We run a satellite broadband network and lease its capacity to internet providers. We need a small internet communications satellite for a 550 km orbit, built in series.

1. Volume is 1,440 a year. The cost aim is 300,000 dollars each, ready for launch.
2. Sixty share one launch: 18 t in all, in a space 4.5 m across and 8.5 m high. There is no dispenser. The craft carry each other, and the launcher's tie rods hold the stack upright.
3. Launch brings 6 g in any direction and random vibration of 0.03 g²/Hz.
4. User links run at 12.2 to 12.7 GHz down and 14 to 14.5 GHz up. Beams must jump between cells within milliseconds, up to 50° off straight down.
5. Gateway links run at 17.8 to 30 GHz, to two ground stations at once, up to 55° off straight down on every bearing.
6. The units we buy in run on 50 V. Mean draw is 1,500 W, through shadows of 0.6 hours in each 95-minute orbit.
7. The body must stay facing Earth while the craft collects sunlight.
8. The craft must climb to orbit, hold it for five years and bring itself down: 500 m/s in all, with at least 60 mN of thrust.
9. Units in the body see −30 to 65 °C. Outlying parts see −80 to 90 °C.
10. Observatories complain of glare. Cut the sunlight thrown back by the Earth-facing antennas without blocking radio.
11. Nothing may transmit, move or fire while stacked, and ground crews need a way to isolate the battery.
12. The maker is an aluminium fabricator with an electronics line. Its anodising bath takes 3.3 × 1.5 m. Six craft leave the line each working day, so any part must fit any craft without hand fitting.

**Design reasoning**

**Thirty high, twice**

Sixty craft in one column would get 142 mm each, too little for a frame, antennas and a folded solar wing. Two columns allow 283 mm. I choose a pitch of 250 mm. The columns stand front to front, half a pitch apart, and share their front posts. With the half-pitch offset and the top wing, the stack is about 7.7 m high. Its farthest corners are the wing roots, and a circle of about 3.9 m holds them.

Each craft has three posts: one of 200 mm diameter at the middle of the rear edge and two of 150 mm at the front corners. A column at 6 g weighs 30 × 260 × 9.81 × 6 = 459 kN. If the rear post takes half, its seat sees 230 kN on a ring from 96.5 to 100 mm radius, or 106 MPa. A front post takes a quarter from each column. Its ring, from 71.5 to 75 mm radius, sees 143 MPa. Extruded 6061-T6 yields at about 240. Tapered spigots centre each craft on the next. The posts are bolted on, so they keep their temper and can be set on a master gauge.

The body is a flat frame, 2,950 × 1,340 mm, which fits the bath whole. Carbon-faced honeycomb would be lighter, but the mass limit of 300 kg leaves room for metal and the cost aim favours it. I weld 25 × 100 mm extruded rails to a 3 mm aluminium deck. Two box keels, 170 mm either side of the middle, carry the rear post's moment forward. The frame is anodised after welding, so that the deck radiates the boxes' heat.

**A wing that can't lift itself**

In a 95-minute orbit with 36 minutes of shadow, 1,500 W needs about 2.4 kW in sunlight, before losses. Twenty-four cell blankets of 170 W give 4.1 kW, which leaves room for oblique sun. Four battery modules hold 3.2 kWh, and a shadow takes 0.9 kWh, or 28%.

Two wings would balance the craft, but need two drives and two sets of hold-downs. I take one wing of twelve segments, each 2,800 × 700 mm. Six segments of 1,400 mm would need fewer hinges, but folded from the rear edge they would overhang the front by about 200 mm. Twelve stack to 108 mm, at 9 mm each. Their frames are 7 mm tubes of 6063 with a clear polyimide film across them.

Springs open the folds, with two springs a fold giving 0.94 N m folded and 0.44 open. A motor at every fold would cost far more. Wire rope loops keep every second segment parallel, dampers limit the speed, and sprung pawls latch each hinge at 170°. A latch gap of 0.12 mm, about 8.5 mm from the pin, leaves 0.8° of play.

The open wing has about 50 × 8.5² / 3 = 1,200 kg m² about its root. Reaching 1°/s in 30 s takes 0.7 N m, doubled to 1.4 for the wing's own swing. Cables add up to 2, and drag and thrust 0.2. That makes 3.6 N m, and I estimate 6.6 as the folds latch. The actuator is a frameless motor of 0.25 N m on a 100:1 strain wave reducer rated at 7.8 N m and 28 at peak. On the ground the open wing would ask some 2,000 N m, so it hangs on an offloading rig there.

The root beam runs in the reducer's own bearing and in an aligning needle bearing 2.4 m away. A beam 100 °C colder shrinks 5.6 mm, and the long inner ring allows 9.

At 1°/s the wing holds 21 N m s, more than the reaction wheels can absorb. Each flywheel stores about 3 N m s at 5,000 rpm, and the four skewed wheels give about 8 about the wing's axis. While the body must hold still, the wing therefore turns at 0.25°/s, which takes 5.2. Following the sun needs only 0.06°/s.

**Looking down from a plate**

A moving dish can't jump between cells in milliseconds, so the user links get four flat phased arrays. Their patches are 11.5 mm apart. At 14.5 GHz the wavelength is 20.7 mm, and a beam at 50° then makes no grating lobe at all.

Gateways move slowly across the view. Two steered dishes of 360 mm cost less than more arrays. They lie face up over the body's ends for launch and swing over the edge to work. Each has two of the same actuators as the wing root, so one design serves five places. I estimate 2 to 5 N m in azimuth and 1 to 3 in elevation, against 7.8. A 5 mm pin in the arm's tip locks both axes for launch. The Ka-band transceiver sits behind the dish, so only signals under 3 GHz cross the slip rings. Its 11 mm round guide cuts off at 16 GHz, below the band.

Two foam visors with thin laminate skins fold down under the rear edge. Radio passes through them, which metal would prevent.

**Gas, cables and heat**

Xenon gives more thrust for its power, but krypton costs far less, so the cost aim decides. The Hall thruster runs at 300 V and 5 A. The krypton tank is clamped by its neck at one end only, and its line has a loop that gives as the tank shakes in launch.

Wing current enters through the hollow idler, with slack loops at the folds. There is no air to cool the boards, so gap filler takes their heat to the cases and the deck. The modem chips also have a block to the lid.

**Six a day**

Rails, posts, wing tubes and hinge leaves are extruded sections, sawn and drilled or milled. At 63,360 hinge leaves a year, a die soon pays. So does one for the 17,280 avionics cases, die-cast with 2° of draft. The three root arms are investment-cast, the dishes spun, and the covers cut from sheet.

The frame is welded and anodised first. Posts, propulsion, wheels, boxes and harness follow, then arrays, visors, covers and gimbals. The wing is built out segment by segment on its rig, then folded and corded down. For ground repair the wing is opened on its rig and the covers unscrew. The boxes are screwed from below, so an array under a box comes off first.

**Against the brief**

1. Cost: not costed; pieces and labour must be priced before release. Krypton, the welded aluminium frame, the single wing and the shared actuator serve it.
2. Launch space: met, at about 3.9 m across and 7.7 m high. The mass budget is 260 kg, or 15.6 t for sixty. My sum of pieces is nearer 268 kg without cables, or 16.1 t of the 18. Cables, stronger posts and tie rods come on top, so they must be added up and the first craft weighed.
3. Launch loads: missed sideways. With the whole stack at 6 g, 918 kN acts about 3.8 m up. The rear posts of the two columns stand 3.0 m apart, so the lowest would take some 1,150 kN, far more than the 230 they are sized for. The front posts stand 2.86 m apart, so a push along the craft puts 1,220 kN on one, and tie rods that keep the far side from lifting must first press about as hard: 2,440 kN at 240 MPa asks 10,200 mm² before margin, where the front seat has 1,610. Each of the lowest frames must also pass 918 / 3.0 × 0.25 = 77 kN between its rear and front posts, ten times its own weight's share and left out of the 95 MPa below. All three posts need thicker walls and wider seats, and the frame and its post joints far more strength; whether 300 kg allows that has to be worked out. Straight down the post seats hold, before tie-rod preload, and the rest is to be tested. I estimate 95 MPa at the frame's welds against 110 allowed, but about 130 if the posts can tilt, so the craft must not be shaken at full level on free posts. A stowed dish rolls at an estimated 34 Hz, which is low, so its arm or lock needs stiffening. The folded visors clear the craft below by only about 5 mm, and two of their release pins' cases clear a foam strip on its wing by 0.5 mm. That strip must be cut back there, and the visors' sway in launch calculated.
4. User beams: the patch spacing meets 50°, at 11.5 mm against 20.7 / (1 + sin 50°) = 11.7. Switching time and both bands are to be tested.
5. Gateways: reach and bearings are met by layout. The dishes reach 65° off straight down. An azimuth of 350° would miss a 10° wedge, so it turns right round on its slip rings, without a stop. With the dish at or past straight down, the elevation drive and its cables pass 7 mm below the deck, and arm and dish some 130 mm below the arrays, so the whole turn is clear. An overhead pass still needs a half turn, 12 s at 15°/s, which breaks that link: the buyer must say whether the network can bear it. The band is to be tested.
6. Power: the bus runs at 50 V, but 1,500 W isn't shown for every orbit. With the sun 45° off square to the wing, 4.1 × cos 45° = 2.9 kW against 2.4, with 28% battery discharge. Losses, five years' ageing and the sun's worst angle still have to go into the sum.
7. Earth pointing: the wheels' 8 N m s cover the 5.2 of the slower wing turn. Drag, gravity gradient and thrust are left out, so a full momentum budget with the torque rods must settle the wheels' size. The wing sways at an estimated 0.033 Hz, so control is to be tested.
8. Propulsion: 10 kg of krypton at an estimated 1,650 s gives 1,650 × 9.81 × ln(260/250) = 635 m/s. Thrust is estimated at 71 mN. Both are to be tested, as is the five-year life.
9. Temperature: to be tested. The wing's adhesives, bushes and dampers are unproven at −80 °C. PET would soften below 90 °C and erode in atomic oxygen, so the wing's film is a polyimide, which keeps its shape past 200 °C, with a clear coating against that oxygen. It is a colourless grade, at a higher price, because the two-sided cells also take sunlight through it; how much it passes has to be measured.
10. Glare: reduced, by an amount to be tested. A 685 mm gap between the visors leaves part of two arrays unshaded, and the right array is mostly beyond its visor. How much glare is allowed has to be asked, and the visors widened to suit. White radomes and dishes would scatter most of the sunlight that reaches them, so the radomes are of black plastic and the dishes' reflectors are painted matt black, both coloured without carbon or metal so that radio passes; how much hotter arrays and dishes then run has to be worked out. The command antenna and the dishes' feed sleeves are still white, and the feed horns and subreflectors are bare aluminium; they need black too.
11. Safety: two separation switches keep every output dead while stacked, and a plug isolates the battery. Met by layout, and still to be tested, for all but the top craft of each column. Nothing above presses the switches there, so the launcher's tie-rod fittings must.
12. Making: the frame fits the bath. Gauges and dowels replace hand fitting, to be proved on the first craft. The daily rate is to be tested.

**Open points**

The model that follows doesn't have these yet:
- Posts and frame: each holds up its release.
- Stowed dishes: a stiffer arm or lock.
- Wing: the foam strip cut back under the visors' release pins.
- Glare: wider visors, and black on the command antenna, feed horns, feed sleeves and subreflectors.

design.py (build123d, millimetres) builds the pieces and their assembly, and ends with product, the parts list, where each made piece names the folder of its shop programs. Its other words: bodies: what moves as one, the first standing still; joins: how the copies of a body hold; joints: a tree, each at 0 in the pose drawn; stops: copies that meet at the end of a range; couples: gears, screws, belts and cables; springs: their two ends; cables: drawn only; order: each copy with the way it comes from, and how far; show: about six seconds of the product at work; stands: false if it is held, hung or bolted down; bends: pressed aside as the other moves; yearly: how many are made in a year; spec: the ratings, loads, sizes and flows of such a product; drives: what moves each axis; tools: tool points with their payload; balances: it walks, flies, swims or balances; tolerances: datums, sizes and fits that matter, by piece. Part 1 of 5:

FILE: design.py
"""X runs along the body, +Y toward the wing root, Z away from Earth."""

import math

from build123d import *


def polar(radius, angle):
    return radius * math.cos(math.radians(angle)), radius * math.sin(math.radians(angle))


def bolt_circle(diameter, count, start=0):
    return [polar(diameter / 2, start + 360 * k / count) for k in range(count)]


def corners(length, width, x=0, y=0):
    return [(x + i * length / 2, y + j * width / 2) for i in (-1, 1) for j in (-1, 1)]


def row(count, pitch, middle=0):
    return [middle + (k - (count - 1) / 2) * pitch for k in range(count)]

# Threads and screws
PITCH = {2: 0.4, 2.5: 0.45, 3: 0.5, 4: 0.7, 5: 0.8, 6: 1, 8: 1.25, 10: 1.5}  # ISO 261 coarse
CLEAR = {2: 2.4, 2.5: 2.9, 3: 3.4, 4: 4.5, 5: 5.5, 6: 6.6, 8: 9, 10: 11}  # ISO 273 medium
CAP_HEAD = {2: (3.8, 1.5), 2.5: (4.5, 2), 3: (5.5, 2.5), 4: (7, 3), 5: (8.5, 4), 6: (10, 5), 8: (13, 6), 10: (16, 8)}  # ISO 4762: head, key
BUTTON_HEAD = {3: (5.7, 2), 4: (7.6, 2.5)}  # ISO 7380: head, key
SUNK_HEAD = {3: (6.72, 2), 4: (8.96, 2.5), 5: (11.2, 3)}  # ISO 10642: head, key

# Chassis
HALF_LENGTH, FRONT_Y, REAR_Y = 1475, -620, 720
STEP_X, STEP_Y, CLIP = 1200, 440, 220  # stepped rear corners, clipped front corners
FLOOR, DECK_T = 90, 3  # top of the Earth deck
RAIL_W, RAIL_H = 25, 100
RAIL_WALL, RAIL_CAP, END_PLATE_T = 2.5, 5, 4
SPAR_WALL, SPAR_CAP = 4, 12  # rear rail, short keels and front spar: the deck is their lower flange
KEEL_X = 170  # two box keels carry the mid post's moment from the rear rail to the front spar
HEAVY_WEB, HEAVY_FLANGE = 12, 7  # the rails that carry brackets
EARTH_FACE, RAIL_MID, TOP = FLOOR - DECK_T, FLOOR + RAIL_H / 2, FLOOR + RAIL_H
SIDE_BAY = REAR_Y - RAIL_W - STEP_Y  # clear width of the battery bays and of the open front shelf
SHELF_Y = FRONT_Y + RAIL_W + SIDE_BAY / 2
FRONT_SPAR_Y, REAR_SPAR_Y = FRONT_Y + 1.5 * RAIL_W + SIDE_BAY, STEP_Y - RAIL_W / 2
MAIN_BAY, MAIN_Y, BATTERY_Y = REAR_SPAR_Y - FRONT_SPAR_Y - RAIL_W, (REAR_SPAR_Y + FRONT_SPAR_Y) / 2, STEP_Y + SIDE_BAY / 2
BAY, BATTERY_BAY, THRUSTER_GAP = 580, 600, 220  # between ribs
RIB_T, RIB_FLANGE, RIB_HOLE, RIB_HOLE_PITCH, RIB_WAYS = 2, 24, 56, 100, (-2, 0, 1, 2, 3)
MITRE = 22.5
MITRE_BACK = RAIL_W / 2 * math.tan(math.radians(MITRE))
END_RAIL_L = STEP_Y - RAIL_W - FRONT_Y - CLIP - MITRE_BACK
FRONT_RAIL_L = HALF_LENGTH - CLIP - THRUSTER_GAP / 2 - MITRE_BACK
CORNER_RAIL_L = CLIP * math.sqrt(2) - 2 * MITRE_BACK
COVER_T, COVER_SEAM, COVER_EDGE, COVER_PITCH = 1, 2, 6, 250
EDGE_BREAK, DECK_BREAK = 0.3, 0.5  # on the cut edges of pieces that are too large or too thin to tumble
BAY_X, BATTERY_X = row(3, BAY), row(4, BATTERY_BAY)
END_COVER_L = HALF_LENGTH - 1.5 * BAY
END_COVER_X = HALF_LENGTH - END_COVER_L / 2
CABLE_HOLE, LEAD_HOLE, GIMBAL_CABLE_Z = 24, 5, 158
FRONT_WAYS = {"left gimbal": -1320, "sun sensor": -1028, "trackers": -260, "valves": -138, "anode": 0, "magnets": 40, "wheel 1": 330, "wheel 2": 490, "wheel 3": 610, "wheel 4": 780,
              "antenna": 980, "right gimbal": 1320}  # cable holes in the spars
REAR_WAYS = {"wing": -1130, "module 1": -740, "left tile": -702, "module 2": -555, "right tile": -458, "left switch": -230, "right switch": 230, "module 3": 560, "module 4": 1130,
             "wing root": 1338}
RAIL_SOCKET, RAIL_SOCKET_AT, RAIL_SOCKET_BOLTS = (39.7, 3.2), (500, RAIL_MID), corners(31.75, 31.75)  # MIL-DTL-38999 series III, shell 21, in the step rails
RAIL_CUT_OUT, RAIL_TAIL, RAIL_SHELL, RAIL_PLUG = 33, (31, 12), (34.9, 20), (41.1, 55)  # its M31 tail, its 1 3/8 inch coupling thread, and the plug with its clamp
HEAT_PIPE, HEAT_PIPE_SPOTS = (40, 700, 3), [(-30, 50), (30, 50)]  # on the Earth face under the two hottest boxes

# Stacking posts
STACK_PITCH, POST_WALL, POST_SEAT, POST_FOOT = 250, 8, 7, 14
SEAT_TAPER, SEAT_LAND, SEAT_CHAMFER, MID_POST_PLAY, CORNER_POST_PLAY = 30, 0.6, 0.5, 0.2, 0.8  # the mid post locates the craft, the corner posts only turn it
DOUBLER, DOUBLER_Z = (370, 12, 80), (SPAR_WALL - SPAR_CAP) / 2  # inside the rear rail, from keel to keel
MID_POST_D, MID_POST_W, MID_POST_BOLTS = 200, 180, [(x, z) for x in (-75, 75) for z in row(3, 28, DOUBLER_Z)]
CORNER_POST_D, CORNER_POST_W, CORNER_POST_Z, CORNER_ARM = 150, 116, 135, 64
CORNER_POST_ALONG, CORNER_POST_OUT = -80, 175  # from the middle of the corner rail's face
CORNER_POST_BOLTS = corners(94, 28, 0, 162)
SWITCH, SWITCH_X, SWITCH_Z, SWITCH_T, SWITCH_BOLTS, SWITCH_LEAD = (22, 16), 78, 240, 6, [(-6, 0), (6, 0)], (198, 713, 166)  # two separation switches
PEDESTAL_ALONG, PEDESTAL_BOLTS = 85, corners(94, 30, 0, GIMBAL_CABLE_Z)

# Hold-downs
HOLD_X, HOLD_PITCH, HOLD_POST_H = 1380, 340, 60
HOLD_Y, HOLD_POST_L, HOLD_POST_TOP, HOLD_POST_WALL = row(2, -HOLD_PITCH, 220), 50, (48, 16), 4
RELEASE_D, RELEASE_H, RELEASE_FLANGE, RELEASE_BOLTS, RELEASE_HOLE = 30, 53.5, (46, 6), corners(32, 32), 7.5  # the wide holes let a knife be set 0.75 each way
PACK_REST, PACK_SNUBBER, PACK_Y = (10, 60, 14), (20, 60, 27), (-108.5, 548.5)  # over the ribs: under the folded wing's spars, and on those of the craft below
SNUBBER_SPOTS = [(-6, 480)] + [(x, PACK_Y[0]) for x in row(2, BAY - 12)]
REST_SPOTS = SNUBBER_SPOTS + [(x, y) for span, y in zip((3 * BAY, 2 * BATTERY_BAY), PACK_Y) for x in row(2, span - 12)]

# Frameless motor 50 x 8 of actuators and wheels: catalogue sizes
STATOR_D, STATOR_BORE, STATOR_L, WINDING_H, ROTOR_D, ROTOR_BORE = 50, 35, 8, 4, 33.8, 26
MOTOR_TORQUE, MOTOR_PEAK, MOTOR_RPM, MOTOR_CABLE = 0.25, 0.4, 5000, 4  # at 3 A, and at the drivers' limit of 5 A

# Rotary actuator of wing root and gimbals, on a hollow strain wave unit size 14; z = 0 is the seat of its flange
RATIO, REDUCER_TORQUE, REDUCER_PEAK = 100, 7.8, 28
FLANGE_D, FLANGE_T, FLANGE_BOLTS, REDUCER_D, REDUCER_DEPTH = 74, 7, (64, 8), 54, 26
OUTPUT_D, OUTPUT_Z, OUTPUT_BOLTS = 45, 19, (34, 8)
DOWEL, DOWEL_SEAT, DOWEL_HOLE, DOWEL_ANGLE = (3, 10), 2.99, 3.05, 22.5  # ISO 8734, tight in the reducer: two at each face take the torque that the screws' grip can't
DOWEL_ZONE = 0.03  # true position of their holes and of the pilot between them
FLANGE_DOWELS, OUTPUT_DOWELS = (bolt_circle(circle, 2, DOWEL_ANGLE) for circle, _ in (FLANGE_BOLTS, OUTPUT_BOLTS))
INPUT_D, INPUT_Z, INPUT_PCD, INPUT_SHAFT, INPUT_BORE = 27, -32.5, 20.5, 18, 14
PLATE_T, LINK_Z = 8, (18.5, 27)  # the bracket under the flange; the link on the output
HOUSING_D, HOUSING_END, HOUSING_BORE, CAP_BOLTS, CAP_T = 60, -68, 48, (54, 3, 90), 3
STATOR_Z, HUB_END, ENCODER_Z, LINER_D, LINER_BORE, LEAD_R = -41, -53.5, -62, 12, 10, 20.3
ACTUATOR_END = HOUSING_END - CAP_T
LINER_TUBE, LINER_BUSH, ENCODER_T, ENCODER_HEAD_D, HALL_Z = 13, (14, 4), 4, 34, STATOR_L + WINDING_H + 1.2
SLIP_RING, SLIP_RING_FLANGE, SLIP_RING_BOLTS, SLIP_RING_STUB = (22, 40), 1.5, [(0, -15), (0, 15)], 10
UNIT_SOCKET, UNIT_THREAD, UNIT_PLUG_END = (15, 10), (12, 1, 7), 28  # M12 x 1 connector to IEC 61076-2 on actuators, wheels and trackers

# Wing root
ROOT_Y, ROOT_Z = 685, 232
ARM_REACH, ARM_X, ARM_W = (115, 24), row(3, 650), 40  # from the root axis to the first segment: along it, and square to it
BEAM_D, BEAM_WALL, BEAM_L, PLUG_L, BEAM_PIN = 50, 2, 2390, 40, 6
ROOT_SEAT_X, ROOT_BRACKET_Y, ROOT_BOLTS = 1222, (600, 725), corners(64, 36, 647, RAIL_MID)
IDLER_BORE, IDLER_SHOULDER, IDLER_END, BEAM_ENTRY_X, BEAM_ENTRY_D = 15, (26, 12), 1250, -130, 20
IDLER_BEARING, IDLER_RACE = (20, 42, 20), (25, 38.5)  # aligning needle bearing: its long inner ring lets the beam grow 9 each way
IDLER_SPIGOT, IDLER_FLANGE, IDLER_MOUTH, IDLER_Z, IDLER_BOLTS = 48, 70, 34, 6, (58, 4, 45)  # its housing
CIRCLIP_GROOVE, CIRCLIP_T, CIRCLIP_BACK, CIRCLIP_LUG, CIRCLIP_GAP, CIRCLIP_HOLE = (19, 1.3), 1.2, 2.6, 4, 3.6, 2  # DIN 471 for a 20 shaft
ROOT_STOP_T, ROOT_STOP_HEEL = 12, (24, 34)  # the heel lands on the rear rail, so far behind the axis

# Gateway dishes
DISH_D, DISH_DEPTH, DISH_T, DISH_FLAT = 360, 60, 1.2, 60
RIM_BREAK = 0.2  # off both corners of the trimmed rim
FEED_D, FEED_H, SUB_D, SUB_H, FEED_BASE, DISH_BOLTS = 22, 80, 70, 132, 8, [(-20, 0), (20, 0)]
SLEEVE_BORE, SLEEVE_Z = 20, (76, 126)
AZIMUTH_OUT, AZIMUTH_Z, STOWED_AZIMUTH, PEDESTAL_W, PEDESTAL_MITRE = 85, 118, 12, 80, 15  # the gimbal hangs past the Earth face
YOKE_W, ELEVATION_Y, ELEVATION_Z = 80, 24, 76
CONVERTER, CONVERTER_BOLTS = (64, 50, 30), [(-38, 0), (38, 0)]
GUIDE_D = 11  # circular guide for 17.8 to 30 GHz
DISH_REACH, DISH_RISE, ARM_TIP, COAX_D = 290, 115, 16, 3.6
AZIMUTH_RANGE, ELEVATION_RANGE, NADIR = [-180, 180], [0, 245], 180  # the dish swings over the end of the body, and works from straight down onward

# Launch lock: a pin in the end of the dish arm holds both axes
ARM_NOSE, LOCK, LOCK_GAP, LOCK_PIN_D, LOCK_BITE, LOCK_STROKE = 56, (44, 18), 6, 5, 6, 12
LOCK_POST, LOCK_POST_WALL, LOCK_BOLTS, LOCK_POST_BOLTS = (50, 50), 6, [(0, -14), (0, 14)], corners(28, 26)

# Hall thruster; z = 0 is the back of its rear pole, and the jet leaves along +z
THRUSTER_Y, THRUSTER_Z, POLE_W, POLE_T, THRUSTER_H = -564, 180, 150, 6, 76
THRUSTER_YAW = 1.8  # aims at the centre of mass, 50 left of the middle with the wing laid flat; the wing root trims its height
CORE_D, CORE_SPOTS, COIL_D, INNER_CORE_D, INNER_POLE_D, COIL_LEAD = 16, corners(114, 114), 32, 22, 48, (18, 0)
CHANNEL_R, GROOVE_R, GROOVE_Z, CHANNEL_Z, CHANNEL_FOOT = (25, 55), (31, 49), 36, 30, (60, 5)
SCREEN_T, SCREEN_TOP = 2, 60  # iron screens round the channel leave the anode a tenth of the 18 mT at the exit
ANODE_H, PLENUM_W, FEED_SPOTS, PIPE_END, RETAINER_BOLTS = 12, 10, [(0, -40), (0, 40)], -64, (134, 4)
STANDOFF_TUBE, STANDOFF_L, STANDOFF_SPOTS, MOUNT_T, MOUNT_FOOT, CATHODE_Y = (10, 5), 25, corners(124, 60), 6, 70, 94
CATHODE_BOLTS, MOUNT_BOLTS = [(-18, CATHODE_Y), (18, CATHODE_Y)], corners(110, 36, 0, -65)
COIL_TOP = THRUSTER_H - POLE_T - 0.7  # under a wave washer
FEED_HOLE, ANODE_BUSH = 11, (20, 4)  # ceramic keeps the live pipes and their fittings off pole and spacer

# Krypton tank and gas panel
TANK_D, TANK_L, TANK_X, TANK_LIFT, TANK_STUB = 190, 560, -715, 107, 46
SADDLE_X, SADDLE_W, SADDLE_T, SADDLE_BOLT, PAD_T, STRAP_T, STRAP_DROP = row(2, 320, TANK_X), 244, 15, 112, 2, 1.5, 10
PAD_SQUEEZE, STRAP_BLOCK = 1, (20, SADDLE_T, 6)
BULKHEAD_T, BULKHEAD_GAP, NECK_SLOT = 8, 8, 28  # the neck is clamped to one bulkhead; the other end is free to grow in its bands
NECK, NECK_SHOULDER, NECK_WASHER, NECK_NUT = (24, 1.5, 34), 44, (25, 44, 4), (36, 12)  # M24 x 1.5, ISO 7089 and ISO 8675
PIPE_D, PIPE_WALL, PIPE_BEND, THIN_PIPE_D, THIN_PIPE_WALL = 6.35, 0.9, 15, 3.175, 0.7  # 1/4 and 1/8 inch tube
MANIFOLD, MANIFOLD_X, MANIFOLD_Y, MANIFOLD_PLATE_T, PORT_DEPTH = (260, 40, 16), -268, SHELF_Y + RIB_HOLE_PITCH / 2, 3, 6
VALVE_X, VALVE_PORTS, VALVE_BOLTS, INLET_X, CATHODE_PORT_X, ANODE_PORT_X = row(6, 33), 10, corners(22, 28), -112, 106, 120
MANIFOLD_BOLTS, GAS_WAY, GAS_PORT, STRAP_BEND, STRAP_HOLE = corners(220, 28), (5, 3), 3.5, 2, 7
VALVE_FLANGE, SEAT_STOCK = (31, 38, 8), 0.1  # four M4 screws press a unit's metal seals on the ground seat with 11 kN

# Reaction wheels; z = 0 is the underside of the base
WHEELS = [(245, -120), (425, 60), (675, -60), (855, 120)]  # along the front shelf, and the way that each leans: 8 N m s together about the wing's axis
WHEEL_D, WHEEL_H, WHEEL_TILT, WHEEL_LIFT, WHEEL_BOLTS = 190, 66, 55, 85, (180, 4, 45)
WHEEL_BASE_T, WHEEL_COVER_D, WHEEL_COVER_T, WEDGE_W, WEDGE_WALL, WEDGE_BOLTS = 5, 164, 1.2, 150, 6, corners(120, 60, 0, 8)
TOWER_D, TOWER_H, TOWER_BOLTS, WHEEL_STATOR_Z, WHEEL_LEAD = 64, 38, (57, 3), 20, (0, -LEAD_R)
WHEEL_BEARING, BEARING_Z, FLYWHEEL_R, FLYWHEEL_Z, FLYWHEEL_SEAT = (10, 26, 8), (5, 36), (58, 79), (12, 57), (8, 50)  # bearings 6000
BALL_D, BALL_PCD = 4.76, 18
ANVIL_HOLE = 12  # an anvil backs the shaft while the flywheel is pressed on, so that the balls carry nothing; the wedge closes the hole
WHEEL_JOURNAL, WHEEL_BORE, ROTOR_FLOAT, PRELOAD_WASHER = WHEEL_BEARING[0] + 0.01, WHEEL_BEARING[1] + 0.02, 0.1, (21, 24)  # m5 in a C4 bearing, and H7 at its wide end: still free at -30 C

# Star trackers; z is the line of sight
TRACKERS, TRACKER_Y, TRACKER_LIFT, TRACKER_TILT = [(-330, -15), (-200, 15)], -500, 140, 15  # place along the shelf, and splay
BAFFLE_D, BAFFLE_L, BAFFLE_T = (68, 92), 90, 1.2
CAMERA_D, CAMERA_L, CAMERA_BOLTS, LENS_D, SENSOR_BOARD_D, SENSOR_Z = 62, 44, (53, 3, 90), 24, 43, -38
TRACKER_MOUNT_W, TRACKER_BOLTS, LENS_Z = 90, corners(66, 28, 0, -2), -19

# Torque rods and small sensors
ROD_D, ROD_COIL_D, LONG_ROD, SHORT_ROD, ROD_LIFT, ROD_CLAMP_T, ROD_BOLTS = 14, 26, 500, 210, 16, 12, [(-14, 0), (14, 0)]
SENSOR_X, SENSOR_BOLTS, SENSOR_H = 980, 50, 14

# Avionics boxes
CASE, CASE_WALL, CASE_R, CASE_DRAFT, CASE_BOSS, CASE_BOLTS, LID_T = (250, 190, 32), 2.5, 3.5, 2, 6.5, corners(220, 168), 1.5
LID_BOLTS = corners(CASE[0] - CASE_BOSS, CASE[1] - CASE_BOSS)
BOARD, BOARD_T, BOARD_Z, BOARD_BOLTS = (216, 156), 1.6, 6.9, corners(200, 130)
SOCKET, SOCKET_PITCH, SOCKET_Y, PLUG_H, HOOD_L, PLUG_EAR, PLUG_BOLTS = (85, 15, 26), 5.08, 50, 24, 96, 6, [(-45, 0), (45, 0)]  # DIN 41612
PIN_SHIFT, OUTLET_Y, BATTERY_SOCKET_Y = (1.27, 0.3), -SOCKET_Y, 27  # of type F's 48 pins from the fixing holes; the power unit's second and third socket
CHARGER_PAD, CHARGER_PAD_X = (44, 116), 84  # the power unit's gap filler reaches under all four chargers
CAVITY_X = row(4, 7.62, -25.4) + row(4, 7.62, 25.4)  # type M: 24 pins, and eight cavities for coax or power contacts
SOCKET_RESTS = corners(SOCKET[0] + 25, 2 * SOCKET_Y)  # under the board, beside the sockets
BOXES = {"left modem": ("Modem board", -2 * BAY, -100), "middle modem": ("Modem board", -BAY, -100), "rear modem": ("Modem board", -BAY, 150), "right modem": ("Modem board", 2 * BAY, -100),
         "left driver": ("Motor driver board", -2 * BAY, 250), "right driver": ("Motor driver board", 2 * BAY, 250), "wheel driver": ("Motor driver board", BAY, -150),
         "computer A": ("Flight computer board", 0, 250), "computer B": ("Flight computer board", BAY, 50), "gateway": ("Gateway converter board", 0, 50),
         "thruster supply": ("Thruster supply board", 0, -150), "power unit": ("Power board", BAY, 250)}
MODEM_CHIP, MODEM_CHIP_Y, GAP_PAD_T, SHUNT = (27, 27, 2.5), -15, 1.5, (30, 30, 19.5)  # the chip's pad is drawn squeezed

# Battery
MODULES = [(-930, BATTERY_Y, 0), (-360, 624, 180), (360, BATTERY_Y, 0), (930, BATTERY_Y, 0)]  # place, and the way that the socket faces; the second stands behind an array's cables
MODULE_CELLS, CELL_SPACING, MODULE_H = (14, 4), 21.5, 74  # 21700 cells
MODULE_L, MODULE_W = (n * CELL_SPACING + 3 for n in MODULE_CELLS)
TRAY_L, TRAY_FLOOR, TRAY_H, TRAY_BOLTS, MODULE_BOLTS = 336, 8, 60, corners(322, 44), corners(322, 72)
TRAY_SPACER, HEATER = (12, 6), (280, 60, 0.4)  # a bright tray on four spacers loses a third of a watt for each degree over the deck

# Phased arrays on the Earth face; their z points to Earth
ARRAY, ARRAYS = (560, 520), {"left modem": (-2 * BAY, -100), "middle modem": (-BAY, -100), "rear modem": (-BAY, 445), "right modem": (2 * BAY, -100)}
SPREADER_T, GRID_T, TILE, TILE_T, TILE_PITCH, TILE_PORT = 8, 3, 240, 2, 244, 30
CHIP_PITCH, CHIP_ROWS = 23, 8  # four patches to a chip, 11.5 apart: no grating lobe meets the Earth out to 57 degrees of scan
GRID_SLOT, GRID_WINDOW, GRID_WINDOW_X = (180, 17), (20, 230), 105  # round the rows of chips; round the frequency converter and the supplies
RADOME_T, RADOME_H, RADOME_FLANGE = 1, 5.3, 8
ARRAY_BOLTS, TILE_SPOTS = [(x, y) for x in (-240, 240) for y in (190, -40, -240)], corners(TILE_PITCH, TILE_PITCH)
TILE_PLUG, TILE_PLUG_X, TILE_JACK, TILE_JACK_X = (15.8, 4.3, 7.3), -3.5, (4.5, 16), 9  # JST GH with 10 ways, and MMCX
COMMAND_ANTENNA, ARRAY_VENT = (380, -200), (0, 150)

# Sun visors, drawn folded: x along the hinge, and depth from it
VISOR_Y, VISOR_Z, VISOR_CORE, VISOR_SKIN = 706, 69.5, 5, 0.2  # foam between two glass skins, which radio passes
VISOR_T = VISOR_CORE + 2 * VISOR_SKIN
VISORS = {"right": [(70, 6), (540, 6), (800, 280), (1035, 280), (1035, 410), (820, 410), (820, 460), (700, 460), (700, 410), (70, 410)],
          "left": [(-615, 6), (-615, 470), (-1440, 470), (-1440, 270), (-1290, 270), (-1110, 6)]}
VISOR_HINGE_X, VISOR_LATCHES = {"right": (120, 490), "left": (-1080, -885)}, {"right": [(340, 410), (910, 410)], "left": [(-890, 470), (-1300, 470)]}
VISOR_BOLTS, PULLER_BOLTS, PULLER_LEAD, PULLER_STROKE = [(-12, 26), (12, 26)], [(0, 12), (0, 36)], 24, 12
VISOR_CATCH, PULLER_GAP = (60, 40, 0.8), 3  # the gap lets the visor grow
PULLER_PIN_Z = VISOR_T / 2 + VISOR_CATCH[2] + 1.5
VISOR_REST = (40, 20, 15.5)  # over each catch: they press the folded visor on its pins

# Wing. A segment's own Y runs from its lower fold to its upper one, and its film lies on its -Z side.
SEGMENTS, WING_W, SEGMENT_L = 12, 2800, 700
ROOT_ANGLE, ROOT_TRAVEL = 55, 176  # the first segment above the deck: as drawn, and at the stop, a degree past flat
FOLD_ANGLE, FOLD_OPEN = 110, 170  # between neighbours: as drawn, and latched
PACK_PITCH = 9  # a folded segment's share of the pack
FRAME_T, FRAME_WALL, SIDE_BAR_W, SPAR_W, FOLD_GAP = 7, 1.2, 40, 25, 9
FRAME_L, SPAR_L = SEGMENT_L - 2 * FOLD_GAP, WING_W - 2 * SIDE_BAR_W
BATTEN_L, HINGE_X = FRAME_L - 2 * SPAR_W, (WING_W - SIDE_BAR_W) / 2
FILM_T, FILM_LAP = 0.2, 6
CELL_ROWS, CELL_COLUMNS, CELL_PITCH, CELL_GAP, CELL_T = 5, 18, (74.5, 127), (2.5, 7), 0.5  # on each side of the batten
BUSHING_D, BUSHING_BORE, BUSHING_Y, BUSHING_CONE = 25, 15, row(2, HOLD_PITCH), (9.8, 8.3, 3)
BUSHING_BOND, CUP_PLAY = 0.2, 0.15  # a frame's four bushings are bonded on a master gauge, and the glue takes up the holes' scatter
CORD_D, CORD_HEAD, CORD_SOCKET = 6, (18, 2.5), (12, 8, 28)  # the cord's end is potted in a tapered socket
CUSHION_L, FILM_CUSHION_L, CUSHION_W, ROW_GAP_Y = 1200, 2700, 6, row(CELL_ROWS - 1, CELL_PITCH[1])
GUARD, GUARD_WALL, GUARD_Y = (16, 80), 0.8, row(2, 170)
TIP_BAR_W, TIP_LUG = 16, (56, 90)
WING_PAIRS, WING_CABLE_D = {28: range(1, 7), 36: range(7, 13)}, 4  # two pairs of AWG 10: how far from the middle, and the segments that each serves
WING_CABLE_X = [side * x for x in WING_PAIRS for side in (-1, 1)]
WING_CABLE_RISE = 34  # off the root axis: they cross on the back of the middle arm, clear of the mid post's spigot when the wing lies flat
REED_X, REED_Y, REED_LEAD_X, FINGER_T = -70, FOLD_GAP + SPAR_W + 3, -46, 1
SERIES_LINK_Y = 2 * CELL_PITCH[1]  # the lead from blanket to blanket

# Fold hinges
LEAF_W, LEAF_T, KNUCKLE_R, TONGUE_L, TONGUE_T, LEAF_PIN_Y = 36.6, 8, 5.5, 26, 4, 24  # a tongue has 0.6 and 1 of play, and is bedded in paste epoxy on a jig
LEAF_PIN, LEAF_PIN_SEAT, LEAF_STOCK = (3, 8), 2.97, 0.3  # heels and tooth are milled, and the dowel sets the pawl from the fork's heel
EYE_W, FORK_GAP, NOTCH_Y, NOTCH_Z, NOTCH_R = 16, 19.4, 7.8, -5.9, 2.2
PIN_D, PIN_HEAD, PIN_L, PIN_KNURL, PIN_TIP = 5, 8, 116, 21, (4, 5)
BUSH_OD, BUSH_L, BUSH_FLANGE = 7, 5, 11
SPRING_WIRE, SPRING_TURNS, SPRING_LEG, SPRING_X, SPRING_SPAN, SPRING_PRELOAD = 1.6, 26, 34, 1329, 46, 150  # 0.47 N m folded, 0.22 open
PULLEY_D, PULLEY_RIM, PULLEY_W, PULLEY_HUB, PULLEY_L, ROPE_D, ROPE_GROOVE = 24, 26, 4, 9, 9, 1, 1.5
ROPE_STOP, TURNBUCKLE = FOLD_ANGLE - FOLD_OPEN / 2, (4, 44)  # a stop passes the pulley's far side at half travel
TOOTH_L, TOOTH_H, LATCH_PLAY = 2.2, 1.1, 0.12  # a latched fold has 0.8 degrees of play
PAWL_W, PAWL_T, PAWL_Y, PAWL_RIVET_D, PAWL_RIVETS, PAWL_FLOAT = 26, 0.5, (-9, 49), 3.2, [(-7, 42), (7, 42)], 1
PIN_HEAD_X = WING_W / 2 + 2 + PULLEY_L
DAMPER_D, DAMPER_L, DAMPER_HUB, DAMPER_PEG, DAMPER_X = 15, 32, (8, 12), (4, 18), PIN_HEAD_X - PIN_L + PIN_TIP[1]

# Harness: cables along Y lie low, those along X high, in lanes through the ribs' holes
# The lacing that ties them down every 100 mm is left out
LOW, HIGH, OVERHEAD, JOG, LANE_PITCH, TIER = 134, 149, 172, 16, 9, 6
LOOM_D, LEAD_D, THIN_COAX_D, THIN_LEAD_D, WIRE_D, BEND_RATIO = 6, 3, 2.5, 2, 1.6, 3.2


UP = (Align.CENTER, Align.CENTER, Align.MIN)
DOWN = (Align.CENTER, Align.CENTER, Align.MAX)


def outline(points, plane=Plane.XY):
    """A sketch through corners (x, y) or (x, y, radius)."""
    with BuildSketch(plane, mode=Mode.PRIVATE) as sketch:
        with BuildLine():
            Polyline(*[p[:2] for p in points], close=True)
        make_face()
        for x, y, radius in [p for p in points if len(p) == 3]:
            fillet(sketch.vertices().sort_by_distance((x, y, 0))[0], radius)
    return sketch.sketch


def half_section(points):
    """The sketch of a round piece about Z, through corners (radius, z)."""
    return outline(points, Plane.XZ)


def oblong(width, height, radius, x=0, y=0):
    return [(x + i * width / 2, y + j * height / 2, radius) for i, j in ((-1, -1), (1, -1), (1, 1), (-1, 1))]


def level(z, up=True):
    """The level plane at z, seen from above or from below, with X kept."""
    return Plane((0, 0, z), x_dir=(1, 0, 0), z_dir=(0, 0, 1 if up else -1))


def holes(plane, spots, diameter, depth):
    """Drills the part being built, from the plane inward."""
    with Locations(plane), Locations(*spots):
        Cylinder(diameter / 2, depth, align=DOWN, mode=Mode.SUBTRACT)


def blind_threads(plane, spots, size, depth):
    holes(plane, spots, size, depth)
    holes(plane, spots, size - PITCH[size], depth + 3 * PITCH[size])


def countersinks(plane, spots, size):
    radius = round(SUNK_HEAD[size][0] + 0.04, 1) / 2
    with Locations(plane), Locations(*spots):
        Cone(size / 2, radius, radius - size / 2, align=DOWN, mode=Mode.SUBTRACT)


# Standard fasteners

def make_screw(standard, size, length):
    radius, tip = size / 2, min(0.12 * size, 0.6)
    shank = [(0, -length), (radius - tip, -length), (radius, tip - length)]
    if standard == "ISO4762":
        (head, key), top = CAP_HEAD[size], size
        crown = [(radius, 0), (head / 2, 0), (head / 2, 0.9 * top), (0.45 * head, top)]
    elif standard == "ISO7380":
        (head, key), top = BUTTON_HEAD[size], 0.55 * size
        crown = [(radius, 0), (head / 2, 0), (head / 2, 0.15 * top), (0.4 * head, 0.65 * top), (0.23 * head, top)]
    else:
        (head, key), top = SUNK_HEAD[size], 0
        crown = [(radius, radius - head / 2), (head / 2, 0)]
    with BuildPart() as screw:
        revolve(half_section([*shank, *crown, (0, top)]), Axis.Z)
        with BuildSketch(Plane.XY.offset(top)):
            RegularPolygon(key / 2, 6, major_radius=False)
        extrude(amount=-0.4 * size, mode=Mode.SUBTRACT)
    return screw.part


def blind_rivet(diameter, head, grip):
    radius = diameter / 2
    with BuildPart() as rivet:
        revolve(half_section([(0, 0.9), (0.3 * head, 0.9), (head / 2, 0.35), (head / 2, 0), (radius, 0), (radius, -grip), (1.45 * radius, -grip), (radius, -grip - 3), (0, -grip - 3)]), Axis.Z)
    return rivet.part


def spring_pin(diameter, length):
    with BuildPart() as pin:
        Cylinder(diameter / 2, length)
        chamfer(pin.edges().filter_by(GeomType.CIRCLE), 0.1 * diameter)
        Hole(0.3 * diameter)
    return pin.part


# Chassis

RAIL_SECTION = oblong(RAIL_W, RAIL_H, 0.5)
RAIL_VOID = oblong(RAIL_W - 2 * RAIL_WALL, RAIL_H - 2 * RAIL_CAP, 1)
SPAR_VOID = oblong(RAIL_W - 2 * SPAR_WALL, RAIL_H - SPAR_WALL - SPAR_CAP, 1, 0, DOUBLER_Z)
HEAVY_HALF = [(-RAIL_W / 2, -RAIL_H / 2, 0.5), (RAIL_W / 2, -RAIL_H / 2, 0.5), (RAIL_W / 2, HEAVY_FLANGE - RAIL_H / 2, 0.5), (HEAVY_WEB - RAIL_W / 2, HEAVY_FLANGE - RAIL_H / 2, 2)]
HEAVY_SECTION = HEAVY_HALF + [(y, -z, r) for y, z, r in reversed(HEAVY_HALF)]
RAIL_FACE, RAIL_BACK, RAIL_TOP = Plane.XZ.offset(RAIL_W / 2), Plane.XZ.offset(0), level(RAIL_H / 2)


def rail(length, void=RAIL_VOID, mitres=(0, 0)):
    """A length of chassis extrusion along X, a box or the heavy channel; its outer face looks to -Y."""
    start, end = (RAIL_W * math.tan(math.radians(m)) for m in mitres)
    with BuildPart(mode=Mode.PRIVATE) as bar:
        extrude(outline(RAIL_SECTION if void else HEAVY_SECTION, Plane.YZ), length, both=True)
        if void:
            extrude(outline(void, Plane.YZ), length, both=True, mode=Mode.SUBTRACT)
        extrude(outline([(-length / 2 - start, -RAIL_W), (length / 2 + end, -RAIL_W), (length / 2 - end, RAIL_W), (start - length / 2, RAIL_W)]), RAIL_H, both=True, mode=Mode.INTERSECT)
    return bar.part


def cover_screws(middles, y):
    return [(x, y) for middle in middles for x in row(3, COVER_PITCH, middle)]


def make_rear_rail():
    with BuildPart() as bar:
        add(rail(2 * STEP_X, SPAR_VOID))
        holes(RAIL_TOP, cover_screws(BATTERY_X, COVER_EDGE), 4, SPAR_CAP + 1)
        holes(RAIL_FACE, MID_POST_BOLTS, CLEAR[10], RAIL_W)
        holes(RAIL_BACK, MID_POST_BOLTS, 18, RAIL_W)  # the screws' heads pass the inner wall
        x, y, z = SWITCH_LEAD
        holes(RAIL_TOP, [(side * x, REAR_Y - RAIL_W / 2 - y) for side in (-1, 1)], LEAD_HOLE, SPAR_CAP + 1)
        holes(RAIL_BACK, [(side * x, z - RAIL_MID) for side in (-1, 1)], LEAD_HOLE, RAIL_W)
    return bar.part


def make_post_doubler():
    with BuildPart() as bar:
        with Locations((0, 0, DOUBLER_Z)):
            Box(*DOUBLER)
        holes(Plane.XZ.offset(DOUBLER[1] / 2), MID_POST_BOLTS, CLEAR[10], DOUBLER[1])
    return bar.part


def make_short_keel():
    with BuildPart() as bar:
        add(rail(SIDE_BAY, SPAR_VOID))
        holes(RAIL_BACK, [(0, 0)], 5, RAIL_W)  # vent
    return bar.part


def make_long_keel():
    with BuildPart() as bar:
        add(rail(MAIN_BAY))
        holes(RAIL_FACE, [(k * RIB_HOLE_PITCH, 0) for k in RIB_WAYS], RIB_HOLE, RAIL_W)
    return bar.part


def make_rail_end_plate():
    with BuildPart() as plate:  # keeps an open box square under twist
        extrude(outline(RAIL_SECTION), END_PLATE_T)
        holes(level(END_PLATE_T), [(0, 0)], 5, END_PLATE_T)  # vent
    return plate.part


def make_rear_spar():
    with BuildPart() as bar:
        add(rail(2 * (HALF_LENGTH - END_PLATE_T)))
        holes(RAIL_TOP, cover_screws(BATTERY_X, COVER_EDGE) + cover_screws([-END_COVER_X, *BAY_X, END_COVER_X], -COVER_EDGE), 4, RAIL_CAP + 1)
        holes(RAIL_FACE, [(x, 0) for x in REAR_WAYS.values()], CABLE_HOLE, RAIL_W)
    return bar.part


def make_front_spar():
    with BuildPart() as bar:
        add(rail(2 * (HALF_LENGTH - RAIL_W), SPAR_VOID))
        holes(RAIL_TOP, cover_screws([-END_COVER_X, *BAY_X, END_COVER_X], COVER_EDGE), 4, SPAR_CAP + 1)
        holes(RAIL_FACE, [(x, 0) for x in FRONT_WAYS.values()], CABLE_HOLE, RAIL_W)
    return bar.part


def make_end_rail():
    with BuildPart() as bar:
        add(rail(END_RAIL_L, mitres=(MITRE, 0)))
        holes(RAIL_BACK, [(0, 0)], 5, RAIL_W)  # vent
    return bar.part


def make_front_rail():
    with BuildPart() as bar:
        add(rail(FRONT_RAIL_L, mitres=(0, MITRE)))
        for face in (RAIL_TOP, level(-RAIL_H / 2, up=False)):  # either way up, so that one piece serves both sides
            holes(face, [(x, 0) for x in row(2, SENSOR_BOLTS, SENSOR_X - (THRUSTER_GAP + FRONT_RAIL_L) / 2)], 4, RAIL_CAP + 1)
    return bar.part


def make_step_rail():
    with BuildPart() as bar:
        add(rail(SIDE_BAY, void=None))
        holes(RAIL_FACE, [(y - BATTERY_Y, z - RAIL_MID) for y, z in ROOT_BOLTS], 6, HEAVY_WEB)
        socket = RAIL_SOCKET_AT[0] - BATTERY_Y
        holes(RAIL_FACE, [(socket, 0)], RAIL_CUT_OUT, HEAVY_WEB)
        holes(RAIL_FACE, [(socket + x, z) for x, z in RAIL_SOCKET_BOLTS], 3, HEAVY_WEB)
    return bar.part


def make_right_corner_rail():
    with BuildPart() as bar:
        add(rail(CORNER_RAIL_L, void=None, mitres=(MITRE, MITRE)))
        holes(RAIL_FACE, [(CORNER_POST_ALONG + x, z - RAIL_MID) for x, z in CORNER_POST_BOLTS], 8, HEAVY_WEB)
        holes(RAIL_FACE, [(PEDESTAL_ALONG + x, z - RAIL_MID) for x, z in PEDESTAL_BOLTS], 6, HEAVY_WEB)
        holes(RAIL_FACE, [(PEDESTAL_ALONG, GIMBAL_CABLE_Z - RAIL_MID)], CABLE_HOLE, HEAVY_WEB)
    return bar.part


def make_left_corner_rail():
    with BuildPart() as bar:
        add(make_right_corner_rail())
        mirror(about=Plane.YZ, mode=Mode.REPLACE)
    return bar.part


def channel(web, flange, thickness):
    """The section of a sheet bent to a U: the web's outer face on the first axis."""
    half, t = web / 2, thickness
    return [(-half, flange), (-half, 0, 2 * t), (half, 0, 2 * t), (half, flange), (half - t, flange), (half - t, t, t), (t - half, t, t), (t - half, flange)]


def rib(length, count):
    with BuildPart() as sheet:
        extrude(outline(channel(RAIL_H, RIB_FLANGE, RIB_T), Plane.YZ), length / 2, both=True)
        holes(level(RIB_T), [(x, 0) for x in row(count, RIB_HOLE_PITCH)], RIB_HOLE, RIB_T)
    return sheet.part


def make_long_rib():
    return rib(MAIN_BAY, 7)


def make_short_rib():
    return rib(SIDE_BAY, 2)


DECK_HALF = [(HALF_LENGTH - CLIP, FRONT_Y), (HALF_LENGTH, FRONT_Y + CLIP), (HALF_LENGTH, STEP_Y), (STEP_X, STEP_Y), (STEP_X, REAR_Y)]
DECK_OUTLINE = DECK_HALF + [(-x, y) for x, y in reversed(DECK_HALF)]


def make_earth_deck():
    with BuildPart() as deck:
        extrude(outline(DECK_OUTLINE), DECK_T, dir=(0, 0, 1))
        chamfer(deck.edges().filter_by(Plane.XY), DECK_BREAK)
        holes(level(DECK_T), DECK_SUNK + DECK_PLAIN, 4.8, DECK_T)
        countersinks(level(0, up=False), [(x, -y) for x, y in DECK_SUNK], 4)
        holes(level(DECK_T), DECK_PORTS, TILE_PORT, DECK_T)  # for the antennas' connectors
    return deck.part


def cover(length, bay, openings=()):
    span = bay + RAIL_W - 2 * COVER_EDGE
    with BuildPart() as sheet:
        with BuildSketch():
            RectangleRounded(length - COVER_SEAM, bay + RAIL_W - 1, 4)
            for x, y, diameter in openings:
                with Locations((x, y)):
                    Circle(diameter / 2, mode=Mode.SUBTRACT)
        extrude(amount=COVER_T)
        chamfer(sheet.edges().filter_by(Plane.XY), EDGE_BREAK)
        holes(level(COVER_T), cover_screws([0], -span / 2) + cover_screws([0], span / 2), 5, COVER_T)
    return sheet.part


def make_bay_cover():
    return cover(BAY, MAIN_BAY)


def make_end_cover():
    return cover(END_COVER_L, MAIN_BAY, [(HOLD_X - END_COVER_X, y - MAIN_Y, RELEASE_D + 5) for y in HOLD_Y])


def make_battery_cover():
    return cover(BATTERY_BAY, SIDE_BAY)


def post_seats(diameter, height, play):
    """A tapered spigot on top and a socket below: each craft centres on the next from 3 aside."""
    bore, socket, top, slope = diameter / 2 - POST_WALL, (diameter - POST_WALL) / 2, height + POST_SEAT, math.tan(math.radians(SEAT_TAPER))
    spigot, tip = socket - play, bore + SEAT_LAND
    revolve(half_section([(spigot, height), (2 * diameter, height), (2 * diameter, top), (tip, top), (spigot, top - (spigot - tip) / slope)]), Axis.Z, mode=Mode.SUBTRACT)
    revolve(half_section([(0, 0), (socket + SEAT_CHAMFER, 0), (socket, SEAT_CHAMFER / slope), (socket, POST_SEAT + 0.5), (0, POST_SEAT + 0.5)]), Axis.Z, mode=Mode.SUBTRACT)


def mid_post_section():
    radius = MID_POST_D / 2
    with BuildSketch(mode=Mode.PRIVATE) as section:
        Circle(radius)
        with Locations((0, radius + 2 - POST_FOOT / 2)):
            RectangleRounded(MID_POST_W, POST_FOOT, 1)
        fillet(section.vertices().filter_by(lambda v: abs(math.hypot(v.X, v.Y) - radius) < 0.01 and v.Y > 1), 4)
        Circle(radius - POST_WALL, mode=Mode.SUBTRACT)
    return section.sketch


def make_mid_post():
    with BuildPart() as post:
        extrude(mid_post_section(), STACK_PITCH + POST_SEAT)
        post_seats(MID_POST_D, STACK_PITCH, MID_POST_PLAY)
        holes(Plane.XZ.offset(POST_FOOT - 2 - MID_POST_D / 2), [(x, RAIL_MID + z) for x, z in MID_POST_BOLTS], 10, POST_FOOT)
        for z in (SWITCH[1] / 2, SWITCH_Z):
            blind_threads(Plane((0, MID_POST_D / 2 + 2, z), x_dir=(1, 0, 0), z_dir=(0, 1, 0)), [(x + side * SWITCH_X, y) for x, y in SWITCH_BOLTS for side in (-1, 1)], 3, 8)
    return post.part


def corner_post_section():
    radius, half, arm, foot = CORNER_POST_D / 2, CORNER_POST_W / 2, CORNER_ARM / 2, CORNER_POST_OUT - POST_FOOT
    with BuildSketch(mode=Mode.PRIVATE) as section:
        Circle(radius)
        add(outline([(-arm, 0), (arm, 0), (arm, foot, 4), (half, foot, 1), (half, CORNER_POST_OUT, 1), (-half, CORNER_POST_OUT, 1), (-half, foot, 1), (-arm, foot, 4)]))
        fillet(section.vertices().filter_by(lambda v: abs(math.hypot(v.X, v.Y) - radius) < 0.01 and v.Y > 1), 8)
        Circle(radius - POST_WALL, mode=Mode.SUBTRACT)
        add(outline(oblong(CORNER_ARM - 2 * POST_WALL, foot - radius, 4, 0, (foot + radius) / 2)), mode=Mode.SUBTRACT)
    return section.sketch


def make_corner_post():
    with BuildPart() as post:
        extrude(corner_post_section(), STACK_PITCH / 2 + POST_SEAT)
        post_seats(CORNER_POST_D, STACK_PITCH / 2, CORNER_POST_PLAY)
        add(ring(CORNER_POST_D + 1, 3 * CORNER_POST_OUT, TOP - CORNER_POST_Z, STACK_PITCH), mode=Mode.SUBTRACT)  # the arm passes under the stowed dish
        holes(Plane.XZ.offset(POST_FOOT - CORNER_POST_OUT), [(x, z - CORNER_POST_Z) for x, z in CORNER_POST_BOLTS], CLEAR[8], POST_FOOT)
    return post.part


def bush(hole, wall, length, flange=1.5):
    """A flanged lining for a cable hole; z = 0 is the face that the flange lies on."""
    seat, bore = hole / 2, hole / 2 - wall
    with BuildPart() as lining:
        revolve(half_section([(bore, -length), (seat, -length), (seat, 0), (seat + flange, 0), (seat + flange, 1), (bore + 0.5, 1), (bore, 0.5)]), Axis.Z)
    return lining.part


def make_spar_bush():
    return bush(CABLE_HOLE, 0.8, RAIL_W)


def make_rail_bush():
    return bush(CABLE_HOLE, 0.8, HEAVY_WEB + PLATE_T)


def make_rib_bush():
    return bush(RIB_HOLE, 0.8, RIB_T + 1)


def make_keel_bush():
    return bush(RIB_HOLE, 0.8, RAIL_W)


def make_lead_bush():
    return bush(LEAD_HOLE, 0.4, SPAR_CAP)


def make_rail_socket():
    (side, flange), (tail, behind), (shell, ahead) = RAIL_SOCKET, RAIL_TAIL, RAIL_SHELL
    with BuildPart() as socket:
        extrude(outline(oblong(side, side, 3.5)), flange)
        Cylinder(tail / 2, behind, align=DOWN)
        Cylinder(shell / 2, flange + ahead, align=UP)
        holes(level(flange), RAIL_SOCKET_BOLTS, 3.25, flange)
    return socket.part


def rail_plug(tail):
    (outside, end), shell, mouth, floor = RAIL_PLUG, RAIL_SHELL[0] / 2, RAIL_SOCKET[1] + 4, RAIL_SOCKET[1] + RAIL_SHELL[1]
    with BuildPart() as plug:
        revolve(half_section([(0, floor), (shell, floor), (shell, mouth), (outside / 2, mouth), (outside / 2, end - 18), (tail / 2, end - 14), (tail / 2, end), (0, end)]), Axis.Z)
    return plug.part


def make_wing_plug():
    return rail_plug(26)


def make_arming_plug():
    return rail_plug(16)


def make_heat_pipe():
    return bumper(HEAT_PIPE)


def hold_down_section():
    """A boot: its sole is welded to the deck, and its back to the end rail."""
    (width, top), wall, back, high = HOLD_POST_TOP, HOLD_POST_WALL, HALF_LENGTH - RAIL_W - HOLD_X, RAIL_H - 2
    outside = [(-width / 2, 0, 1), (back, 0, 1), (back, high, 1), (back - 2 * wall, high, 1), (width / 2, HOLD_POST_H, 2), (-width / 2, HOLD_POST_H, 1)]
    return outside, [(wall - width / 2, wall, 2), (back - wall, wall, 2), (back - wall, high - 3 * wall, 2), (width / 2, HOLD_POST_H - top, 2), (wall - width / 2, HOLD_POST_H - top, 2)]


def make_hold_down_post():
    outside, void = hold_down_section()
    with BuildPart() as post:
        extrude(outline(outside, Plane.YZ), HOLD_POST_L / 2, both=True)
        extrude(outline(void, Plane.YZ), HOLD_POST_L / 2, both=True, mode=Mode.SUBTRACT)
        holes(level(HOLD_POST_H), RELEASE_BOLTS, 6, HOLD_POST_TOP[1] + 2)
    return post.part


def make_thermal_knife():
    radius, (foot, tip, high), bore, (side, flange) = RELEASE_D / 2, BUSHING_CONE, BUSHING_BORE / 2, RELEASE_FLANGE
    with BuildPart() as knife:
        revolve(half_section([(0, 0), (radius, 0), (radius, RELEASE_H - 5), (BUSHING_D / 2, RELEASE_H), (foot, RELEASE_H), (tip, RELEASE_H + high), (bore, RELEASE_H + high),
                              (bore, RELEASE_H - 16), (0, RELEASE_H - 16)]), Axis.Z)
        extrude(outline(oblong(side, side, 5)), flange)
        holes(level(flange), RELEASE_BOLTS, RELEASE_HOLE, flange)
    return knife.part

def bumper(size):
    with BuildPart() as block:
        Box(*size, align=UP)
    return block.part


def make_pack_rest():
    return bumper(PACK_REST)


def make_pack_snubber():
    return bumper(PACK_SNUBBER)


def make_switch_striker():
    with BuildPart() as block:  # flush with the post's foot, it holds the plunger of the craft below 2.5 down
        Box(*SWITCH, SWITCH_T, align=UP)
        holes(level(SWITCH_T), SWITCH_BOLTS, CLEAR[3], SWITCH_T)
    return block.part


def make_separation_switch():
    with BuildPart() as switch:
        extrude(outline(oblong(*SWITCH, 1)), SWITCH_T)
        with Locations((0, SWITCH[1] / 2, SWITCH_T / 2)):
            Cylinder(2, 9, rotation=(90, 0, 0))
        holes(level(SWITCH_T), SWITCH_BOLTS, 3.2, SWITCH_T)
    return switch.part


# Motor and rotary actuator

def ring(bore, outside, z_from, z_to):
    with BuildPart(mode=Mode.PRIVATE) as part:
        revolve(half_section([(bore / 2, z_from), (outside / 2, z_from), (outside / 2, z_to), (bore / 2, z_to)]), Axis.Z)
    return part.part


def make_motor_stator():
    with BuildPart() as stack:
        add(ring(STATOR_BORE, STATOR_D, 0, STATOR_L))
        with PolarLocations(STATOR_BORE / 2, 18):
            Box(2.4, 1.2, STATOR_L, align=UP, mode=Mode.SUBTRACT)
    return stack.part


def make_motor_windings():
    with BuildPart() as windings:
        for z in (-WINDING_H, STATOR_L):
            add(ring(STATOR_BORE + 2.6, STATOR_D - 3.2, z, z + WINDING_H))
        with Locations((0, 0, -WINDING_H), (0, 0, STATOR_L + WINDING_H)), PolarLocations(21, 18):
            Box(7, 0.8, 1.5 * WINDING_H, mode=Mode.SUBTRACT)
    return windings.part


def make_motor_hall_board():
    with BuildPart() as board:
        add(ring(STATOR_BORE + 0.8, STATOR_D - 3.8, STATOR_L + WINDING_H, HALL_Z))
        split(bisect_by=Plane.YZ)
    return board.part


def make_motor_rotor():
    with BuildPart() as rotor:
        add(ring(ROTOR_BORE, ROTOR_D, -2, STATOR_L + 2))
        with Locations((0, 0, STATOR_L / 2)), PolarLocations(ROTOR_D / 2, 20):
            Box(4.3, 0.5, STATOR_L + 4, mode=Mode.SUBTRACT)
    return rotor.part


def make_reducer_case():
    body, flange, bore, well = REDUCER_D / 2, FLANGE_D / 2, INPUT_SHAFT / 2 + 0.45, OUTPUT_D / 2 + 0.45
    with BuildPart() as case:
        revolve(half_section([(bore, -REDUCER_DEPTH), (body - 0.8, -REDUCER_DEPTH), (body, 0.8 - REDUCER_DEPTH), (body, 0), (flange, 0), (flange, FLANGE_T), (body, FLANGE_T), (body, OUTPUT_Z - 1), (well, OUTPUT_Z - 1), (well, 2), (bore, 2)]), Axis.Z)
        holes(level(FLANGE_T), bolt_circle(*FLANGE_BOLTS), 3.5, FLANGE_T)
        holes(level(FLANGE_T), FLANGE_DOWELS, DOWEL_SEAT, FLANGE_T)
    return case.part


def make_reducer_output():
    with BuildPart() as output:
        add(ring(INPUT_SHAFT + 0.9, OUTPUT_D, 2.3, OUTPUT_Z))
        holes(level(OUTPUT_Z), bolt_circle(*OUTPUT_BOLTS), 3, 4.5)
        holes(level(OUTPUT_Z), OUTPUT_DOWELS, DOWEL_SEAT, DOWEL[1] / 2 + 1)
    return output.part


def make_reducer_dowel():
    with BuildPart() as pin:
        Cylinder(DOWEL[0] / 2, DOWEL[1])
        chamfer(pin.edges().filter_by(GeomType.CIRCLE), 0.4)
    return pin.part


def make_reducer_input():
    with BuildPart() as shaft:
        add(ring(INPUT_BORE, INPUT_SHAFT, INPUT_Z, OUTPUT_Z + 1))
        add(ring(INPUT_BORE, INPUT_D, INPUT_Z, -REDUCER_DEPTH - 0.4))
        holes(level(INPUT_Z, up=False), bolt_circle(INPUT_PCD, 6), 3, 4.5)
    return shaft.part


def make_motor_housing():
    body, flange, pilot, seat, bore = HOUSING_D / 2, FLANGE_D / 2, REDUCER_D / 2 + 0.01, STATOR_D / 2 + 0.025, HOUSING_BORE / 2
    shoulder, floor = STATOR_Z - STATOR_L, -REDUCER_DEPTH - 1.5
    with BuildPart() as housing:
        revolve(half_section([(bore + 0.4, HOUSING_END), (body, HOUSING_END), (body, -2 * PLATE_T), (flange, -2 * PLATE_T), (flange, -PLATE_T), (pilot + 0.5, -PLATE_T), (pilot, -PLATE_T - 0.5),
                              (pilot, floor), (seat + 0.5, floor), (seat, floor - 0.5), (seat, shoulder), (bore, shoulder), (bore, HOUSING_END + 0.4)]), Axis.Z)
        holes(level(-PLATE_T), bolt_circle(*FLANGE_BOLTS), 3, PLATE_T)
        blind_threads(level(HOUSING_END, up=False), bolt_circle(*CAP_BOLTS), 3, 6)
    return housing.part


def make_rotor_hub():
    bore, seat, pilot, collar = INPUT_BORE / 2, ROTOR_BORE / 2 - 0.015, INPUT_D / 2 + 0.01, 15.5
    with BuildPart() as hub:
        revolve(half_section([(bore, HUB_END), (seat - 0.3, HUB_END), (seat, HUB_END + 0.3), (seat, STATOR_Z + 2), (collar, STATOR_Z + 2), (collar, INPUT_Z + 3), (pilot + 0.4, INPUT_Z + 3), (pilot, INPUT_Z + 2.6), (pilot, INPUT_Z), (bore, INPUT_Z)]), Axis.Z)
        holes(level(INPUT_Z), bolt_circle(INPUT_PCD, 3), 3.2, INPUT_Z - HUB_END)
    return hub.part


def make_motor_cap():
    bore, bush, head, spigot, rim, floor = LINER_D / 2 + 0.25, LINER_BUSH[0] / 2, ENCODER_HEAD_D / 2 + 0.025, HOUSING_BORE / 2 - 0.03, HOUSING_D / 2, HOUSING_END + 2
    with BuildPart() as cap:  # it centres both the encoder's head and the liner that carries its ring
        revolve(half_section([(bore, ACTUATOR_END), (rim, ACTUATOR_END), (rim, HOUSING_END), (spigot, HOUSING_END), (spigot, floor + 0.7), (spigot - 0.3, floor + 1), (head, floor + 1), (head, floor),
                              (bush + 0.3, floor), (bush, floor - 0.3), (bush, floor - LINER_BUSH[1]), (bore, floor - LINER_BUSH[1])]), Axis.Z)
        holes(level(ACTUATOR_END, up=False), bolt_circle(*CAP_BOLTS), CLEAR[3], CAP_T)
        holes(level(ACTUATOR_END, up=False), [(LEAD_R, 0)], LEAD_HOLE, CAP_T + 3)
        holes(level(ACTUATOR_END, up=False), SLIP_RING_BOLTS, 3, CAP_T + 2)
    return cap.part


def make_cable_liner():
    bore, journal, tube, rear, front = LINER_BORE / 2, LINER_D / 2 - 0.025, LINER_TUBE / 2, ACTUATOR_END + 0.5, LINK_Z[1]
    with BuildPart() as liner:  # one shoulder stops on the link, the other sets the encoder's gap
        revolve(half_section([(bore, rear), (journal - 0.3, rear), (journal, rear + 0.3), (journal, ENCODER_Z + ENCODER_T), (tube, ENCODER_Z + ENCODER_T), (tube, LINK_Z[0] + 2), (journal, LINK_Z[0] + 2),
                              (journal, front - 0.3), (journal - 0.3, front), (bore, front)]), Axis.Z)
    return liner.part


def make_liner_bush():
    return ring(LINER_D + 0.02, LINER_BUSH[0] - 0.05, HOUSING_END + 2 - LINER_BUSH[1], HOUSING_END + 2)


def make_encoder_ring():
    return ring(LINER_D, 29, ENCODER_Z, ENCODER_Z + ENCODER_T)


def make_encoder_head():
    return ring(LINER_D + 1, ENCODER_HEAD_D, HOUSING_END + 2, ENCODER_Z - 0.4)


def make_slip_ring_stator():
    diameter, length = SLIP_RING
    with BuildPart() as case:
        Cylinder(diameter / 2, length, align=UP)
        extrude(outline(oblong(12, 38, 4)), SLIP_RING_FLANGE)
        holes(level(SLIP_RING_FLANGE), SLIP_RING_BOLTS, CLEAR[3], SLIP_RING_FLANGE)
        holes(level(0, up=False), [(0, 0)], LINER_BORE - 0.14, length - 9.5)
    return case.part


def make_slip_ring_rotor():
    with BuildPart() as rotor:
        with Locations((0, 0, -SLIP_RING_STUB)):
            Cylinder(LINER_BORE / 2 - 0.1, SLIP_RING[1], align=UP)
        chamfer(rotor.edges().filter_by(GeomType.CIRCLE), 0.5)
    return rotor.part


def make_unit_socket():
    (outside, high), (thread, _, depth), tail = UNIT_SOCKET, UNIT_THREAD, LEAD_HOLE / 2
    with BuildPart() as socket:  # its contacts and their key are left out
        revolve(half_section([(0, 0), (tail - 0.4, 0), (tail - 0.4, -5), (tail - 0.05, -5), (tail - 0.05, 0), (outside / 2, 0), (outside / 2, high), (thread / 2, high), (thread / 2, high - depth - 1), (0, high - depth - 1)]), Axis.Z)
    return socket.part


def make_unit_plug():
    (outside, high), (thread, _, depth) = UNIT_SOCKET, UNIT_THREAD
    with BuildPart() as plug:
        revolve(half_section([(0, high - depth), (thread / 2, high - depth), (thread / 2, high), (outside / 2, high), (outside / 2, high + 9), (4, UNIT_PLUG_END), (0, UNIT_PLUG_END)]), Axis.Z)
    return plug.part


def reducer_seat(face):
    """Bore, screw and dowel holes of a bracket, from the face that the reducer's flange lies on."""
    holes(face, [(0, 0)], REDUCER_D + 0.02, PLATE_T)
    holes(face, bolt_circle(*FLANGE_BOLTS), CLEAR[3], PLATE_T)
    holes(face, FLANGE_DOWELS, DOWEL_HOLE, PLATE_T)


def output_seat():
    """Pilot, relief, the liner's seat, screw and dowel holes of a link on the reducer's output."""
    face, thickness = level(LINK_Z[0], up=False), LINK_Z[1] - LINK_Z[0]
    holes(face, [(0, 0)], OUTPUT_D + 0.04, OUTPUT_Z - LINK_Z[0])
    holes(face, [(0, 0)], INPUT_SHAFT + 3, 2)
    holes(face, [(0, 0)], LINER_D + 0.1, thickness)
    holes(face, bolt_circle(*OUTPUT_BOLTS), CLEAR[3], thickness)
    holes(level(LINK_Z[1]), OUTPUT_DOWELS, DOWEL_HOLE, thickness)
